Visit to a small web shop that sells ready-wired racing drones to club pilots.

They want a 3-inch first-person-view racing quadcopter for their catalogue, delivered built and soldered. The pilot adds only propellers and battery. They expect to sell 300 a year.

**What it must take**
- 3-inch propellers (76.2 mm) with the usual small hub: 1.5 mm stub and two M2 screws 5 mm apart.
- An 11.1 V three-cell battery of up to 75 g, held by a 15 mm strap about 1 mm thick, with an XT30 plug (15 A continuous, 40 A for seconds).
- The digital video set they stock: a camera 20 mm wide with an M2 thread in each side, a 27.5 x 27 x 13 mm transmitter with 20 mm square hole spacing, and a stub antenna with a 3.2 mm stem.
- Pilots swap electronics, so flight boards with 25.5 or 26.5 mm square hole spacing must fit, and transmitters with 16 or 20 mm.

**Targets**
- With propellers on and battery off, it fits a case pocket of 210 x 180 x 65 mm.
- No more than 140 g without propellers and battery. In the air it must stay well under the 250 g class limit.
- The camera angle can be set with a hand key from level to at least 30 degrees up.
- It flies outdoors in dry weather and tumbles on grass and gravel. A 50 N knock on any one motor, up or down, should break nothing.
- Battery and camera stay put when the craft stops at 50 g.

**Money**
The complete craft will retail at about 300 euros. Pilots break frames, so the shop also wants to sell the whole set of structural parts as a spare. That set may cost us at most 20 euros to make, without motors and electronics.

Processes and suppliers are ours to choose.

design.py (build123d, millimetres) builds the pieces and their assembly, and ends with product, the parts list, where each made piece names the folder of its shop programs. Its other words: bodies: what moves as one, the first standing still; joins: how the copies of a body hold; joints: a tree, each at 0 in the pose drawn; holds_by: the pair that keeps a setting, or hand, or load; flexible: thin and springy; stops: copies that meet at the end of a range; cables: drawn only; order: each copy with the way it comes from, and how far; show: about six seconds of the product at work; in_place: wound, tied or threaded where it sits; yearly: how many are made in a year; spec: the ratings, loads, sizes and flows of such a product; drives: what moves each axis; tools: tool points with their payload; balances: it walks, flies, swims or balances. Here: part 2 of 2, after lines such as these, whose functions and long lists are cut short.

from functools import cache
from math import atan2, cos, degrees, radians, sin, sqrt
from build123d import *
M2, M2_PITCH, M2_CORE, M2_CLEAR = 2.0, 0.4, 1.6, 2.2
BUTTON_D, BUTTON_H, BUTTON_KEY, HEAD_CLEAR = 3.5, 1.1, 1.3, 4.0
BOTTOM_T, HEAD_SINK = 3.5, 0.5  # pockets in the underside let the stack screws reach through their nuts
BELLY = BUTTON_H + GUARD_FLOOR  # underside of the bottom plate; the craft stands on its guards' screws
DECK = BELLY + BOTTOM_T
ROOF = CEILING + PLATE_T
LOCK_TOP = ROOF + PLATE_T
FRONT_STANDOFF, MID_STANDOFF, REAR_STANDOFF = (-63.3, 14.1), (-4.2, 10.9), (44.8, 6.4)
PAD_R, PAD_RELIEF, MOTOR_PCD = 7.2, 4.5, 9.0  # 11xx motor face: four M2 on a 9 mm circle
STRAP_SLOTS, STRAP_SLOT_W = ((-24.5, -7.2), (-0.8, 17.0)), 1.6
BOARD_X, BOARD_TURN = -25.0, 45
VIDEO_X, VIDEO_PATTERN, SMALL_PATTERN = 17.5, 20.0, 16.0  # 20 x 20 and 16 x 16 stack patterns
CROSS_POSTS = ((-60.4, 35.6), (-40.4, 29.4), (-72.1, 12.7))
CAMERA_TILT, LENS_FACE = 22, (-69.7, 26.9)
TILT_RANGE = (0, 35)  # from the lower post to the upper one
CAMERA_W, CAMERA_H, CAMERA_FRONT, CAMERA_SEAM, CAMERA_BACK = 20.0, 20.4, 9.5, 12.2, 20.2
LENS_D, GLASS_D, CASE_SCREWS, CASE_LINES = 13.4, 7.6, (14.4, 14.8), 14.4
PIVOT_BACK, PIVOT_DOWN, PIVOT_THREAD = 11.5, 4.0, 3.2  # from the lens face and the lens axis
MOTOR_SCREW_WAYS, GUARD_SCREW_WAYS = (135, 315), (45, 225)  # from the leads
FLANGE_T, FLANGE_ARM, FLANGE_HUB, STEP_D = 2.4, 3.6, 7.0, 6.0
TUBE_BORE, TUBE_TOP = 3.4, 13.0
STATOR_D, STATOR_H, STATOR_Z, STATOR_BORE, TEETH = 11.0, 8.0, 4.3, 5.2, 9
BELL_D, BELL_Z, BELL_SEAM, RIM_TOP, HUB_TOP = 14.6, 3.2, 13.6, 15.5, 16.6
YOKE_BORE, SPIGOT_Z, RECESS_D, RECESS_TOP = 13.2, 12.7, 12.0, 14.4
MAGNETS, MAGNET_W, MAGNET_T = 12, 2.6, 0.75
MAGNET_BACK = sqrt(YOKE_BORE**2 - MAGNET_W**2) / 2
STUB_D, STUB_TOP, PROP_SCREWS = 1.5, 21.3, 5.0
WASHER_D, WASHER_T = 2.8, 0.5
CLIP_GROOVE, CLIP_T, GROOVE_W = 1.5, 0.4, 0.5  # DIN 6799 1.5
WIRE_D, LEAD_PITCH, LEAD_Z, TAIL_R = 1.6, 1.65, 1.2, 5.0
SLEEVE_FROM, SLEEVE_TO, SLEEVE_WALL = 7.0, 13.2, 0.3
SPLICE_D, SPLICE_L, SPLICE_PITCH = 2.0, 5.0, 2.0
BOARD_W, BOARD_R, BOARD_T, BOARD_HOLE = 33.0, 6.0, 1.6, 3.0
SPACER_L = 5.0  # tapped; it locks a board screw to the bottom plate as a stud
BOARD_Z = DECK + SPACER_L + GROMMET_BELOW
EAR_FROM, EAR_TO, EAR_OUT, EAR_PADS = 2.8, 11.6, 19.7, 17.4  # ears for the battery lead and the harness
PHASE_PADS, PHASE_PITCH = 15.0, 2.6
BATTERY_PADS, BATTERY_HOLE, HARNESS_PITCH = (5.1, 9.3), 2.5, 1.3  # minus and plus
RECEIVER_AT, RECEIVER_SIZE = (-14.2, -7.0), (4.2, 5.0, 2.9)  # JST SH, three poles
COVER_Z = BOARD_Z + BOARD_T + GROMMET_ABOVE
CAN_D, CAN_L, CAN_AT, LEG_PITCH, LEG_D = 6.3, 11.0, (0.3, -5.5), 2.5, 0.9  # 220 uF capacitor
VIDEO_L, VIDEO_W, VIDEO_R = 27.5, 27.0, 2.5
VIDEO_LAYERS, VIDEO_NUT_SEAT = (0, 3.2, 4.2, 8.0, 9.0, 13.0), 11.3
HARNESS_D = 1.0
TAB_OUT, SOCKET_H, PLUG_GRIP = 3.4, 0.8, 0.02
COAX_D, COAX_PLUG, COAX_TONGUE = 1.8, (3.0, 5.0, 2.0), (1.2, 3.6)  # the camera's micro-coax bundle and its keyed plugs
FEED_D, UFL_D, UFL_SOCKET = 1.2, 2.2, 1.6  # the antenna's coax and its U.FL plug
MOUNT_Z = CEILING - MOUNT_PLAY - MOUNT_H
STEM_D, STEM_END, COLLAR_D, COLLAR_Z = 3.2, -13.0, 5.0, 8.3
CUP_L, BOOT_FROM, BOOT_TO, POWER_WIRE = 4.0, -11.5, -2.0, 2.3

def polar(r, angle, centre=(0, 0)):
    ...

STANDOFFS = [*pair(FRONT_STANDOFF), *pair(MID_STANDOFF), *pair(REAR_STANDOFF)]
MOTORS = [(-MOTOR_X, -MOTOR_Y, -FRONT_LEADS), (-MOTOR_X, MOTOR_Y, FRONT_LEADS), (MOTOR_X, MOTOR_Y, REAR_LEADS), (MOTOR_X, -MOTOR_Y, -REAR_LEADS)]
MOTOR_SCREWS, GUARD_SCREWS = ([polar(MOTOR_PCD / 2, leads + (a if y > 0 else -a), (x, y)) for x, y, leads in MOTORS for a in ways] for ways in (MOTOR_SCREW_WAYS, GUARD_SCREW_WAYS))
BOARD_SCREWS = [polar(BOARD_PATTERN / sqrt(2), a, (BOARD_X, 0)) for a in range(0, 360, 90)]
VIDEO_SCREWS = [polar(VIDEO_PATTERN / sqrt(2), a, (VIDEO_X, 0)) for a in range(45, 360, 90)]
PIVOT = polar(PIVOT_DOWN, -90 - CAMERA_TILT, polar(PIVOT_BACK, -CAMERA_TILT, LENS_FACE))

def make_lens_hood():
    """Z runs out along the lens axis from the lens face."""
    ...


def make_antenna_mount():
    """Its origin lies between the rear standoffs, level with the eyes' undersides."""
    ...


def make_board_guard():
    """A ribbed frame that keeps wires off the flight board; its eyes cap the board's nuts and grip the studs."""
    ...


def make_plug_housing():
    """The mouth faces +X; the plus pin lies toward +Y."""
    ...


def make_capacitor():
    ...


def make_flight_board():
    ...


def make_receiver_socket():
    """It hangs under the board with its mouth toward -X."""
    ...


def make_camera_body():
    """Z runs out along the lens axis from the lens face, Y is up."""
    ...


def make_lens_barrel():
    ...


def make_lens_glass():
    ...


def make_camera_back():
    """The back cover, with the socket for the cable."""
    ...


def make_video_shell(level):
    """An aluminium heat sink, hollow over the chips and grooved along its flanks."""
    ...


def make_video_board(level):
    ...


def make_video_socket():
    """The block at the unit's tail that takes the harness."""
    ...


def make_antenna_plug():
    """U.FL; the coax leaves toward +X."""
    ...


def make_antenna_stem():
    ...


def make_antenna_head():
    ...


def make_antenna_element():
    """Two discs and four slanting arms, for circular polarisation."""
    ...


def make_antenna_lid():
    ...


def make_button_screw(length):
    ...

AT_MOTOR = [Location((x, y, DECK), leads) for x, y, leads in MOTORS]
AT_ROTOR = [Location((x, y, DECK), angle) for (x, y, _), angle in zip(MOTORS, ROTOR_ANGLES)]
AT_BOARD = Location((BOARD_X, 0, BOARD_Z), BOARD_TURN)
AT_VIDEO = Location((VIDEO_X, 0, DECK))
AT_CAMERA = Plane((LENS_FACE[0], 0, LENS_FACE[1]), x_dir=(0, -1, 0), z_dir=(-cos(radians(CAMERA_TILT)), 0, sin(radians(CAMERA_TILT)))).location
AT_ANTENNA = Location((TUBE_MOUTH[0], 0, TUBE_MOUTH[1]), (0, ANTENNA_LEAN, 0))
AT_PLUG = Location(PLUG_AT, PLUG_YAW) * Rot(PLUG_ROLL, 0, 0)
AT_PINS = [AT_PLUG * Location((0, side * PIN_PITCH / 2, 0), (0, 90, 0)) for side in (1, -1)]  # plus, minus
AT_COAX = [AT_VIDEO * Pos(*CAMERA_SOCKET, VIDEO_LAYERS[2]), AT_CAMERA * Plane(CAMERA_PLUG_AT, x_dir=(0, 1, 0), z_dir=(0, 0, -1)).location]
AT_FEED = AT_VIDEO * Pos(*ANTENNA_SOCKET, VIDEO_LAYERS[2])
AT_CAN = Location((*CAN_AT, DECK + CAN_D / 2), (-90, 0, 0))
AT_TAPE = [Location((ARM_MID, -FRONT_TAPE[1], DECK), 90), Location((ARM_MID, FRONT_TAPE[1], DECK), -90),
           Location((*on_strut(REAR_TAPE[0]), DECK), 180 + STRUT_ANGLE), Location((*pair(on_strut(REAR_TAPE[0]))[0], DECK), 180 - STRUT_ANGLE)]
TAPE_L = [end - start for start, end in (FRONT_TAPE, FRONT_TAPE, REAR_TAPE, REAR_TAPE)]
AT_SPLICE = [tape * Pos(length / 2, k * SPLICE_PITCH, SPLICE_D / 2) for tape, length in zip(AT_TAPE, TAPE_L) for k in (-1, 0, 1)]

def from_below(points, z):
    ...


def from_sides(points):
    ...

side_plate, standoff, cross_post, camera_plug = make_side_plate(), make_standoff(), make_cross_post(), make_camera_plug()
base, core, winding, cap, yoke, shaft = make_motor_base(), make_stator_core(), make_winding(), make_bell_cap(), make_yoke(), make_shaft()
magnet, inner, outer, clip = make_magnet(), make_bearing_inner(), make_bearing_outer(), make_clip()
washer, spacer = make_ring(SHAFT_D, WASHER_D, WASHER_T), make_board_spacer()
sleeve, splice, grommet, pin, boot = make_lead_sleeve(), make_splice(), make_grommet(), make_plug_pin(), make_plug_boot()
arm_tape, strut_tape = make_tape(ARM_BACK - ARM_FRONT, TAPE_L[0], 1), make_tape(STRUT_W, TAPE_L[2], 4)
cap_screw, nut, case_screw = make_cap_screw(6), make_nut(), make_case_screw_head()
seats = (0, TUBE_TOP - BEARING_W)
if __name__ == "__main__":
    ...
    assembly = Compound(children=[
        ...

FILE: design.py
        *[at * Pos(0, 0, STATOR_Z) * core for at in AT_MOTOR],  # Stator core
        *[at * Pos(0, 0, STATOR_Z) * winding for at in AT_MOTOR],  # Stator winding
        *[at * Pos(0, 0, z) * outer for at in AT_MOTOR for z in seats],  # Bearing outer ring
        *[at * Pos(0, 0, z) * inner for at in AT_ROTOR for z in seats],  # Bearing inner ring
        *[at * cap for at in AT_ROTOR],  # Bell cap
        *[at * yoke for at in AT_ROTOR],  # Yoke
        *[at * shaft for at in AT_ROTOR],  # Shaft
        *[at * Rot(0, 0, k * 360 / MAGNETS) * Pos(MAGNET_BACK, 0, STATOR_Z) * magnet for at in AT_ROTOR for k in range(MAGNETS)],  # Magnet
        *[at * Pos(0, 0, z) * washer for at in AT_ROTOR for z in (-WASHER_T, TUBE_TOP)],  # Shaft washer
        *[at * Pos(0, 0, -WASHER_T - CLIP_T) * clip for at in AT_ROTOR],  # Shaft clip
        *[at * sleeve for at in AT_MOTOR],  # Lead sleeve
        *[at * splice for at in AT_SPLICE],  # Splice
        *[at * arm_tape for at in AT_TAPE[:2]],  # Arm tape
        *[at * strut_tape for at in AT_TAPE[2:]],  # Strut tape
        *[Location((x, y, DECK)) * spacer for x, y in BOARD_SCREWS],  # Board spacer
        *[Location((x, y, BOARD_Z)) * grommet for x, y in BOARD_SCREWS],  # Grommet
        AT_BOARD * make_flight_board(),  # Flight board-1
        AT_BOARD * Pos(*RECEIVER_AT) * make_receiver_socket(),  # Receiver socket-1
        Location((BOARD_X, 0, COVER_Z), BOARD_TURN) * make_board_guard(),  # Board guard-1
        AT_CAN * make_capacitor(),  # Capacitor-1
        AT_PLUG * make_plug_housing(),  # Battery plug-1
        *[at * pin for at in AT_PINS],  # Plug pin
        *[at * boot for at in AT_PINS],  # Plug boot
        AT_VIDEO * make_video_shell(0),  # Video lower shell-1
        AT_VIDEO * make_video_board(1),  # Video radio board-1
        AT_VIDEO * make_video_shell(2),  # Video middle shell-1
        AT_VIDEO * make_video_board(3),  # Video main board-1
        AT_VIDEO * make_video_shell(4),  # Video upper shell-1
        AT_VIDEO * make_video_socket(),  # Video socket-1
        AT_CAMERA * make_camera_body(),  # Camera body-1
        AT_CAMERA * make_camera_back(),  # Camera back-1
        *[AT_CAMERA * Pos(0, 0, -CAMERA_FRONT - 1) * at * case_screw for at in GridLocations(*CASE_SCREWS, 2, 2)],  # Camera screw head
        AT_CAMERA * make_lens_barrel(),  # Lens barrel-1
        AT_CAMERA * make_lens_glass(),  # Lens glass-1
        AT_CAMERA * make_lens_hood(),  # Lens hood-1
        *[at * camera_plug for at in AT_COAX],  # Camera plug
        AT_FEED * make_antenna_plug(),  # Antenna plug-1
        Location((REAR_STANDOFF[0], 0, MOUNT_Z)) * make_antenna_mount(),  # Antenna mount-1
        AT_ANTENNA * make_antenna_stem(),  # Antenna stem-1
        AT_ANTENNA * make_antenna_head(),  # Antenna head-1
        AT_ANTENNA * make_antenna_element(),  # Antenna element-1
        AT_ANTENNA * make_antenna_lid(),  # Antenna lid-1
        *[at * make_button_screw(6) for at in from_below(MOTOR_SCREWS, BELLY)],  # Motor screw
        *[at * make_button_screw(7) for at in from_below(GUARD_SCREWS, BUTTON_H)],  # Guard screw
        *[at * make_button_screw(6) for at in from_below(STANDOFFS, BELLY)],  # Belly screw
        *[at * make_button_screw(16) for at in from_below(BOARD_SCREWS, BELLY)],  # Board screw
        *[Location((x, y, COVER_Z)) * nut for x, y in BOARD_SCREWS],  # Board nut
        *[at * make_button_screw(16) for at in from_below(VIDEO_SCREWS, BELLY + HEAD_SINK)],  # Stack screw
        *[Location((x, y, DECK + VIDEO_NUT_SEAT)) * nut for x, y in VIDEO_SCREWS],  # Stack nut
        *[Location((x, y, ROOF)) * make_button_screw(6) for x, y in STANDOFFS[2:]],  # Top screw
        *[Location((x, y, LOCK_TOP)) * cap_screw for x, y in STANDOFFS[:2]],  # Lock screw
        *[at * make_button_screw(5) for at in from_sides(CROSS_POSTS)],  # Cage screw
        *[at * make_button_screw(4) for at in from_sides([PIVOT])],  # Tilt screw
    ])


# ---------------------------------------------------------------- cables
def spot(at, x=0.0, y=0.0, z=0.0):
    """A point of a placed piece, in the craft's frame."""
    return [round(v, 3) for v in (at * Pos(x, y, z)).position]


def way(at, x=0.0, y=0.0, z=0.0):
    return [round(b - a, 3) for a, b in zip(spot(at), spot(at, x, y, z))]


def cable(d, finish, *stations):
    """Stations are (point, direction) on the frame, or (point, direction, body)."""
    return {"d": d, "finish": finish, "through": [[body[0] if body else "frame", list(point), list(heading)] for point, heading, *body in stations]}


def motor_wires(n):
    """Three orange leads from motor n to the splices under the tape, and three red ones on to the board."""
    motor, tape, length, wires = AT_MOTOR[n], AT_TAPE[n], TAPE_L[n], []
    edge = AT_BOARD * Rot(0, 0, (180, 90, 0, 270)[n])
    along, z = way(tape, 1), SPLICE_D / 2
    for k in (-1, 0, 1):
        lead, across = k * LEAD_PITCH, k * SPLICE_PITCH
        wires.append(cable(WIRE_D, "#f29a52 rubber", (spot(motor, TAIL_R + 0.4, lead, LEAD_Z), way(motor, 1)), (spot(motor, SLEEVE_TO, lead, LEAD_Z), way(motor, 1)),
                           (spot(tape, 0, across, z), along), (spot(tape, (length - SPLICE_L) / 2, across, z), along)))
        wires.append(cable(WIRE_D, "#d8283c rubber", (spot(tape, (length + SPLICE_L) / 2, across, z), along), (spot(tape, length, across, z), along),
                           (spot(edge, PHASE_PADS, -k * PHASE_PITCH, -WIRE_D / 2), way(edge, -0.7, 0, 1))))
    return wires


def battery_lead():
    """Red over black, they bend round the middle standoff, which takes a pull off the pads. The capacitor's legs are sleeved."""
    black, red = (spot(AT_BOARD, x, -EAR_PADS, BOARD_T + POWER_WIRE / 2) for x in BATTERY_PADS)
    to_plus, to_minus = ([(spot(at, z=z), way(at, z=1)) for z in (BOOT_FROM, -CUP_L)] for at in AT_PINS)
    minus, plus = (spot(AT_BOARD, x, -EAR_PADS, -0.3) for x in BATTERY_PADS)
    return [cable(POWER_WIRE, "#d8283c rubber", (red, (1, -0.1, 0.75)), ((-1.4, -7.4, 17.8), (1, -0.75, 0.2)), ((2.2, -14.6, 18.0), (0.35, -1, -0.05)), ((11.0, -27.5, 15.4), (1, -0.85, -0.1)), *to_plus),
            cable(POWER_WIRE, "black rubber", (black, (1, 0.3, 0)), ((-4.4, -7.9, 15.55), (1, 0, 0)), ((0.0, -9.9, 15.4), (1, -1, 0)), ((2.0, -14.0, 15.3), (0.25, -1, -0.1)), ((9.0, -28.0, 12.2), (1, -1, -0.2)), *to_minus),
            cable(LEG_D, "#d8283c rubber", (spot(AT_CAN, -LEG_PITCH / 2), (-0.5, -1, 0.2)), ((-4.0, -6.8, 10.3), (-1, 0.1, 0.6)), (plus, (-0.5, 0.4, 1))),
            cable(LEG_D, "black rubber", (spot(AT_CAN, LEG_PITCH / 2), (-0.3, -1, 0)), ((-4.0, -8.3, 8.8), (-1, 0, 0.1)), (minus, (-0.6, -0.1, 1)))]


def harness():
    """The serial pair, battery plus, ground, signal ground and the control signal. They lie side by side on the video unit, which leaves 2 mm for the battery's strap;
    behind the strap's slots the last crosses the three before it."""
    flat = DECK + VIDEO_LAYERS[5] + HARNESS_D / 2
    front, back = VIDEO_X - VIDEO_L / 2, VIDEO_X + VIDEO_L / 2
    # Colour, and y at the unit's front edge, under the strap, behind it and at the socket
    runs = [("#d9d03a", -1.6, -4.8, -5.6, -4.4), ("white", -0.2, -2.4, -3.0, -3.0), ("#d8283c", 1.2, 0.0, -0.4, -0.6),
            ("black", 2.6, 2.4, 2.0, 1.2), ("#d9d03a", 4.0, 4.2, 3.6, 3.6), ("#1fb59a", 5.4, 5.8, 5.2, -1.8)]
    wires = []
    for k, (colour, crest, first, second, end) in enumerate(runs):
        pad = spot(AT_BOARD, EAR_PADS, (k - 2.5) * HARNESS_PITCH - (EAR_FROM + EAR_TO) / 2, BOARD_T + HARNESS_D / 2)
        over = [((22.0, 3.6, flat + HARNESS_D), (1, -1.1, 0)), ((26.5, -0.6, flat + HARNESS_D), (1, -0.6, 0))] if end < 0 < second else []
        wires.append(cable(HARNESS_D, colour + " rubber", (pad, (0.3, (k - 4) / 5, 1)), ((front - 1, crest, flat), (1, (first - pad[1]) / 16, 0.1)), ((10.0, first, flat), (1, (second - crest) / 16, 0)),
                           ((STRAP_SLOTS[1][1] + 1, second, flat), (1, 0, 0)), *over, ((back, end, flat), (1, 0, 0))))
    return wires


def camera_cable():
    """It is plugged into the video unit and laid on the deck before the flight board goes on. The loop under the camera is 40 mm of slack:
    it lets the camera tilt, and lets its plug be fitted while the cage is held over the nose."""
    low, out, middle = DECK + COAX_D / 2, -COAX_PLUG[0] / 2, COAX_PLUG[2] / 2
    unit, camera = AT_COAX
    return cable(COAX_D, "black rubber", (spot(camera, out, 0, middle), way(camera, -1), "camera"), ((-52.0, -4.0, 10.1), (-0.6, 0, -1)), ((-59.0, -4.0, low), (-1, 0, 0)),
                 ((-65.0, 2.0, low), (0, 1, 0)), ((-59.0, 8.0, low), (1, 0, 0)), ((-40.0, 7.0, low), (1, 0, 0)), ((-14.0, 7.0, low), (1, 0, 0)),
                 ((-4.2, 7.6, 9.8), (1, 0.15, 0.4)), (spot(unit, out, 0, middle), (1, 0.1, 0)))


def antenna_cable():
    """Down the tube, forward between the mount's leg and the right rear standoff, and onto the video unit before the top plate goes on."""
    return cable(FEED_D, "black rubber", *[(spot(AT_ANTENNA, z=z), way(AT_ANTENNA, z=-1)) for z in (STEM_END, STEM_END - 4)],
                 ((44.8, 3.2, 11.5), (-1, 0.3, -0.2)), ((41.5, 4.0, 11.2), (-1, 0.5, 0)), (spot(AT_FEED, UFL_D, 0, SOCKET_H + 0.4), (-1, 0.1, 0)))


# Rails: battery 11.1 V (three cells), through the XT30, 18 AWG leads and two 0.5 milliohm shunts in parallel to the flight board; the capacitor lies across its pads.
#   The craft hovers on about 8 A. Four motors at their peak would ask 48.6 A, more than the plug bears: the processor reads the shunts and eases the common throttle,
#   so that the sum stays within the plug's 15 A for good and 40 A for five seconds. Each motor may still take its 12 A to steer.
#   5 V, 1 A from the board's converter, or from USB, each through its own diode, feeds the receiver socket and the 3.3 V regulator.
#   A TVS array at the USB socket clamps its two data lines.
#   3.3 V, 0.5 A feeds processor, gyro and the speed controllers' logic. The gate drivers hang on the battery alone, so USB cannot turn a motor.
# Each motor: its own bridge of six 40 A MOSFETs with three gate drivers, through three red wires, the splices and its three orange leads. No brakes, no encoders (back-EMF).
# Video unit: battery voltage, 0.6 A, with serial pair and control signal, through the six-wire harness. Camera: the micro-coax bundle. Antenna: its coax.
# There is no switch and no fuse: the motors stop on disarm, on loss of the link, or when the plug is pulled. The board measures the pack and warns when it is low.
CABLES = [*[wire for n in range(4) for wire in motor_wires(n)], *battery_lead(), *harness(), camera_cable(), antenna_cable()]


# ---------------------------------------------------------------- product
def copies(name, count, first=1):
    return [f"{name}-{k}" for k in range(first, first + count)]


def of_motor(n, *names):
    """The copies of these pieces that belong to motor n (1 to 4)."""
    each = {"Magnet": MAGNETS, "Bearing inner ring": 2, "Bearing outer ring": 2, "Shaft washer": 2, "Motor screw": 2, "Guard screw": 2, "Splice": 3}
    return [c for name in names for c in copies(name, each.get(name, 1), (n - 1) * each.get(name, 1) + 1)]


def thread(male, start, end):
    return {"male": male, "d": M2, "pitch": M2_PITCH, "from": list(start), "to": list(end)}


def button(length):
    return {"bought": f"button head socket screw M2x{length}, 10.9, with locking patch", "material": "bolt steel 23MnB4", "finish": "blackened steel", "threads": [thread(True, (0, 0, 0), (0, 0, -length))]}


def motor_steps(n):
    return [{"put": of_motor(n, *MOTOR_FIXED, *MOTOR_TURNING), "from": ABOVE, "travel": 10}, {"put": of_motor(n, "Motor screw"), "from": BELOW, "travel": 10},
            {"put": [GUARDS[n - 1]], "from": BELOW, "travel": 8}, {"put": of_motor(n, "Guard screw"), "from": BELOW, "travel": 10}]


ABOVE, BELOW, AFT, LEFT, RIGHT = [0, 0, 1], [0, 0, -1], [1, 0, 0], [0, -1, 0], [0, 1, 0]
ROTORS = ["front left rotor", "front right rotor", "rear right rotor", "rear left rotor"]
SPINS = (-1, 1, -1, 1)
MOTOR_FIXED = ["Motor base", "Stator core", "Stator winding", "Bearing outer ring"]
MOTOR_TURNING = ["Bell cap", "Yoke", "Shaft", "Magnet", "Bearing inner ring", "Shaft washer", "Shaft clip"]
GUARDS = ["Front left guard-1", "Front right guard-1", "Rear right guard-1", "Rear left guard-1"]
TAPES = ["Arm tape-1", "Arm tape-2", "Strut tape-1", "Strut tape-2"]
VIDEO = ["Video lower shell-1", "Video radio board-1", "Video middle shell-1", "Video main board-1", "Video upper shell-1", "Video socket-1"]
CAMERA = ["Camera body-1", "Camera back-1", "Lens barrel-1", "Lens glass-1", *copies("Camera screw head", 4)]
ANTENNA = ["Antenna stem-1", "Antenna head-1", "Antenna element-1", "Antenna lid-1"]
PLUG = ["Battery plug-1", *copies("Plug pin", 2)]

CARBON = {"material": "phenolic laminate", "finish": "#2b2c2e plastic"}
PRINTED = {"material": "PETG", "finish": "#f7921e plastic"}
BELL_GREY = "#77797c anodised"
MOTOR = "brushless outrunner motor 1108, 4500 KV, 11.1 V, 12 A peak, dynamically balanced"
VIDEO_UNIT = "digital HD video unit with control link, 7.4 to 26.4 V 6 W"
HD_CAMERA = "digital HD FPV camera, 20 mm, 0.5 W"
CP_ANTENNA = "5.8 GHz circular antenna with U.FL coax"
XT30 = "XT30 plug, 15 A, 40 A peak"

product = {
    "name": "Inch FPV quadcopter",
    "yearly": 300,
    "pieces": {
        "Bottom plate": {"folder": "bottom_plate", **CARBON},
        "Top plate": {"folder": "top_plate", **CARBON},
        "Lock plate": {"folder": "lock_plate", **CARBON},
        "Side plate": {"folder": "side_plate", **CARBON},
        "Standoff": {"folder": "standoff", "material": "aluminium 6061-T6", "finish": "aluminium"},
        "Cross post": {"folder": "cross_post", "material": "aluminium 6061-T6", "finish": "#1b1b1d anodised"},
        "Front left guard": {"folder": "front_left_guard", **PRINTED},
        "Front right guard": {"folder": "front_right_guard", **PRINTED},
        "Rear right guard": {"folder": "rear_right_guard", **PRINTED},
        "Rear left guard": {"folder": "rear_left_guard", **PRINTED},
        "Lens hood": {"folder": "lens_hood", **PRINTED, "flexible": True},
        "Antenna mount": {"folder": "antenna_mount", **PRINTED},
        "Board guard": {"folder": "board_guard", **PRINTED},
        "Flight board": {"folder": "flight_board", "material": "FR4", "finish": "black plastic"},
        "Motor base": {"bought": MOTOR, "material": "aluminium 7075-T6", "finish": BELL_GREY,
                       "threads": [thread(False, (*polar(MOTOR_PCD / 2, a), 0), (*polar(MOTOR_PCD / 2, a), FLANGE_T)) for a in MOTOR_SCREW_WAYS + GUARD_SCREW_WAYS]},
        "Bell cap": {"bought": MOTOR, "material": "aluminium 7075-T6", "finish": BELL_GREY,
                     "threads": [thread(False, (x * PROP_SCREWS / 2, 0, HUB_TOP), (x * PROP_SCREWS / 2, 0, RECESS_TOP)) for x in (-1, 1)]},
        "Yoke": {"bought": MOTOR, "material": "free-cutting steel 11SMnPb30", "finish": "#6a6b6e plating"},
        "Shaft": {"bought": MOTOR, "material": "stainless steel 420", "finish": "stainless steel"},
        "Stator core": {"bought": MOTOR, "material": "electrical steel M270-35A", "finish": "#3c4a40 paint", "grams": 2.3},
        "Stator winding": {"bought": MOTOR, "material": "copper", "finish": "copper", "grams": 1.2},
        "Magnet": {"bought": MOTOR, "finish": "nickel", "grams": 0.116},
        "Bearing outer ring": {"bought": MOTOR, "material": "bearing steel 100Cr6", "finish": "steel", "grams": 0.06},
        "Bearing inner ring": {"bought": MOTOR, "material": "bearing steel 100Cr6", "finish": "steel", "grams": 0.04},
        "Shaft washer": {"bought": MOTOR, "material": "brass C260", "finish": "brass"},
        "Shaft clip": {"bought": MOTOR, "material": "spring steel", "finish": "blackened steel"},
        "Lead sleeve": {"bought": "heat-shrink sleeve 5 mm", "material": "rubber", "finish": "#2a2b30 rubber"},
        "Splice": {"bought": "solder splice sleeve, 22 AWG", "material": "copper", "finish": "black rubber", "grams": 0.04},  # two wire ends soldered in a shrink sleeve
        "Arm tape": {"bought": "cloth harness tape 10 mm", "material": "fabric", "finish": "#202124 fabric"},
        "Strut tape": {"bought": "cloth harness tape 10 mm, lapped", "material": "fabric", "finish": "#202124 fabric"},
        "Board spacer": {"bought": "nylon hex spacer M2 x 5, tapped through", "material": "PA6", "finish": "black plastic", "threads": [thread(False, (0, 0, 0), (0, 0, SPACER_L))]},
        "Receiver socket": {"bought": "JST SH socket SM03B-SRSS-TB", "material": "PA6", "finish": "#e8e2d0 plastic", "grams": 0.1},
        "Grommet": {"bought": "M2 damping grommet", "material": "silicone", "finish": "#d83a3a rubber"},
        "Capacitor": {"bought": "low-ESR electrolytic capacitor 220 uF 25 V, 6.3 x 11", "finish": "#1c1a3a plastic", "grams": 0.5},
        "Battery plug": {"bought": XT30, "material": "PA6", "finish": "#f2b632 plastic", "grams": 0.3},
        "Plug pin": {"bought": XT30, "material": "brass C360", "finish": "tin", "grams": 0.3},
        "Plug boot": {"bought": "heat-shrink sleeve 4 mm", "material": "rubber", "finish": "#2a2b30 rubber"},
        "Video lower shell": {"bought": VIDEO_UNIT, "material": "aluminium A380", "finish": "aluminium", "grams": 4},
        "Video radio board": {"bought": VIDEO_UNIT, "finish": "#1d2320 plastic", "grams": 3.5},
        "Video middle shell": {"bought": VIDEO_UNIT, "material": "aluminium A380", "finish": "aluminium", "grams": 3},
        "Video main board": {"bought": VIDEO_UNIT, "finish": "#1d2320 plastic", "grams": 3.5},
        "Video upper shell": {"bought": VIDEO_UNIT, "material": "aluminium A380", "finish": "aluminium", "grams": 4.5},
        "Video socket": {"bought": VIDEO_UNIT, "finish": "black plastic", "grams": 0.5},
        "Camera body": {"bought": HD_CAMERA, "material": "aluminium A380", "finish": "#b9b6ac paint", "grams": 4.8,
                        "threads": [thread(False, (x * CAMERA_W / 2, -PIVOT_DOWN, -PIVOT_BACK), (x * (CAMERA_W / 2 - PIVOT_THREAD), -PIVOT_DOWN, -PIVOT_BACK)) for x in (-1, 1)]},
        "Camera back": {"bought": HD_CAMERA, "finish": "black plastic", "grams": 0.6},
        "Camera screw head": {"bought": HD_CAMERA, "finish": "blackened steel", "grams": 0.03},
        "Lens barrel": {"bought": HD_CAMERA, "finish": "#4a4c52 paint", "grams": 2.4},
        "Lens glass": {"bought": HD_CAMERA, "material": "glass", "finish": "#0c0c12 plastic", "grams": 0.2},
        "Camera plug": {"bought": "keyed micro-coax plug of the camera's 100 mm cable", "finish": "steel", "grams": 0.05},
        "Antenna plug": {"bought": "U.FL plug, crimped on the coax", "finish": "brass", "grams": 0.02},
        "Antenna stem": {"bought": CP_ANTENNA, "material": "rubber", "finish": "#25262b rubber", "grams": 0.9},  # stiff coax in a rubber jacket
        "Antenna head": {"bought": CP_ANTENNA, "material": "PC", "finish": "#6b665f plastic", "grams": 0.9},
        "Antenna element": {"bought": CP_ANTENNA, "material": "copper", "finish": "copper", "grams": 0.8},
        "Antenna lid": {"bought": CP_ANTENNA, "material": "PC", "finish": "#2b2b2d plastic", "grams": 0.15},
        "Motor screw": button(6), "Guard screw": button(7), "Belly screw": button(6), "Board screw": button(16), "Stack screw": button(16),
        "Top screw": button(6), "Cage screw": button(5), "Tilt screw": button(4),
        "Board nut": {"bought": "ISO4032 M2"},  # run down onto its grommet and half a turn further, with thread locker
        "Lock screw": {"bought": "ISO4762 M2x6", "finish": "blackened steel"},  # fitted with thread locker
        "Stack nut": {"bought": "ISO4032 M2"},
    },
    "bodies": {"frame": ["Bottom plate-1"], "camera": [*CAMERA, "Lens hood-1", "Camera plug-2", *copies("Tilt screw", 2)],
               **{rotor: of_motor(n, *MOTOR_TURNING) for n, rotor in enumerate(ROTORS, 1)}},
    "joins": [*[[tape, "Bottom plate-1", "glue"] for tape in TAPES],  # the tape is self-adhesive
              *[[splice, tape, "glue"] for n, tape in enumerate(TAPES, 1) for splice in of_motor(n, "Splice")],
              *[["Board guard-1", stud, "press"] for stud in copies("Board screw", 4)],
              ["Receiver socket-1", "Flight board-1", "solder"],
              ["Camera plug-1", "Video radio board-1", "press"], ["Camera plug-2", "Camera back-1", "press"], ["Antenna plug-1", "Video radio board-1", "press"],
              ["Lens hood-1", "Lens barrel-1", "clamp"],
              ["Antenna stem-1", "Antenna mount-1", "press"],
              ["Capacitor-1", "Bottom plate-1", "glue"],  # a bead of silicone takes its weight off its legs
              ["Plug boot-1", "Plug pin-1", "crimp"], ["Plug boot-2", "Plug pin-2", "crimp"]],  # shrunk on by heat
    "joints": [*[{"name": rotor, "type": "hinge", "on": "frame", "moves": rotor, "at": [x, y, DECK + STATOR_Z], "axis": ABOVE} for rotor, (x, y, _) in zip(ROTORS, MOTORS)],
               {"name": "camera tilt", "type": "hinge", "on": "frame", "moves": "camera", "at": [PIVOT[0], 0, PIVOT[1]], "axis": RIGHT,
                "range": [end - CAMERA_TILT for end in TILT_RANGE], "holds_by": ["Camera body-1", "Side plate-1"]}],
    "stops": [{"joint": "camera tilt", "at": end - CAMERA_TILT, "between": ["Lens hood-1", post]} for end, post in zip(TILT_RANGE, ("Cross post-3", "Cross post-1"))],
    # 4500 KV gives 2.1 mN m an ampere: 9 A rated in its propeller's wash, 12 A peak; 50,000 rpm at 11.1 V
    "drives": [{"joint": rotor, "by": [f"Stator core-{n}", f"Yoke-{n}"], "rated": 0.019, "peak": 0.025, "speed": 300000} for n, rotor in enumerate(ROTORS, 1)],
    "tools": [{"on": "Top plate-1", "at": [sum(STRAP_SLOTS[1]) / 2, 0, ROOF], "payload_kg": 0.075}],  # the battery, which balances the camera from here
    "balances": True,
    "cables": CABLES,

    "order": [
        {"put": ["Bottom plate-1"]},
        *[step for n in range(1, 5) for step in motor_steps(n)],
        {"put": copies("Standoff", 6), "from": ABOVE, "travel": 10},
        {"put": copies("Belly screw", 6), "from": BELOW, "travel": 10},
        {"put": copies("Board screw", 4), "from": BELOW, "travel": 20},
        {"put": copies("Board spacer", 4), "from": ABOVE, "travel": 15},
        {"put": VIDEO, "from": ABOVE, "travel": 20},
        {"put": copies("Stack screw", 4), "from": BELOW, "travel": 20},
        {"put": copies("Stack nut", 4), "from": ABOVE, "travel": 8},
        # The camera's cable is plugged in and laid forward along the open deck
        {"put": ["Camera plug-1"], "from": ABOVE, "travel": 15},
        {"put": ["Capacitor-1"], "from": ABOVE, "travel": 20},
        {"group": "board", "steps": [{"put": ["Flight board-1"]}, {"put": ["Receiver socket-1"], "from": BELOW, "travel": 6}, {"put": copies("Grommet", 4), "from": BELOW, "travel": 6}]},
        {"put": ["@board"], "from": ABOVE, "travel": 20},
        {"put": copies("Board nut", 4), "from": ABOVE, "travel": 8},
        # The board is fast on its studs while its wires are soldered; then its guard covers the pads
        {"put": copies("Lead sleeve", 4), "in_place": "threaded"},
        *[{"put": copies("Splice", 12)[k::3], "from": ABOVE, "travel": 10} for k in range(3)],
        {"put": TAPES, "in_place": "wound"},
        {"group": "plug", "steps": [{"put": PLUG}, {"put": copies("Plug boot", 2), "from": way(AT_PLUG, -1), "travel": 6}]},
        {"put": ["@plug"], "from": ABOVE, "travel": 20},
        {"put": ["Board guard-1"], "from": ABOVE, "travel": 20},
        {"group": "antenna", "steps": [{"put": ["Antenna mount-1"]}, {"put": ANTENNA, "from": way(AT_ANTENNA, z=1), "travel": 22}]},
        {"put": ["@antenna"], "from": ABOVE, "travel": 20},
        {"put": ["Antenna plug-1"], "from": ABOVE, "travel": 15},
        {"group": "cage", "steps": [
            {"put": ["Side plate-2"]}, {"put": copies("Cross post", 3), "from": LEFT, "travel": 10},
            {"put": copies("Cage screw", 6)[1::2], "from": RIGHT, "travel": 8},
            {"group": "camera", "steps": [{"put": CAMERA}, {"put": ["Lens hood-1"], "from": way(AT_CAMERA, z=1), "travel": 12}]},
            {"put": ["@camera"], "from": LEFT, "travel": 25}, {"put": ["Tilt screw-2"], "from": RIGHT, "travel": 8},
            {"put": ["Side plate-1"], "from": LEFT, "travel": 10}, {"put": [*copies("Cage screw", 6)[::2], "Tilt screw-1"], "from": LEFT, "travel": 8},
            # The cage is held over the nose, and the cable's free end is plugged into the camera
            {"put": ["Camera plug-2"], "from": way(AT_CAMERA, z=-1), "travel": 15},
            {"put": ["Top plate-1"], "from": AFT, "travel": 40}, {"put": ["Lock plate-1"], "from": AFT, "travel": 40}]},
        {"put": ["@cage"], "from": ABOVE, "travel": 25},
        {"put": copies("Top screw", 4) + copies("Lock screw", 2), "from": ABOVE, "travel": 10},
    ],
    "show": [*[{"move": {"camera tilt": tilt - CAMERA_TILT}, "seconds": 0.6} for tilt in (*TILT_RANGE, CAMERA_TILT)],
             {"move": {rotor: 720 * spin for rotor, spin in zip(ROTORS, SPINS)}, "seconds": 1.5},
             {"move": {rotor: 3600 * spin for rotor, spin in zip(ROTORS, SPINS)}, "seconds": 3, "steady": True}],
    "spec": {"grams": 112, "volts": 11.1},
}
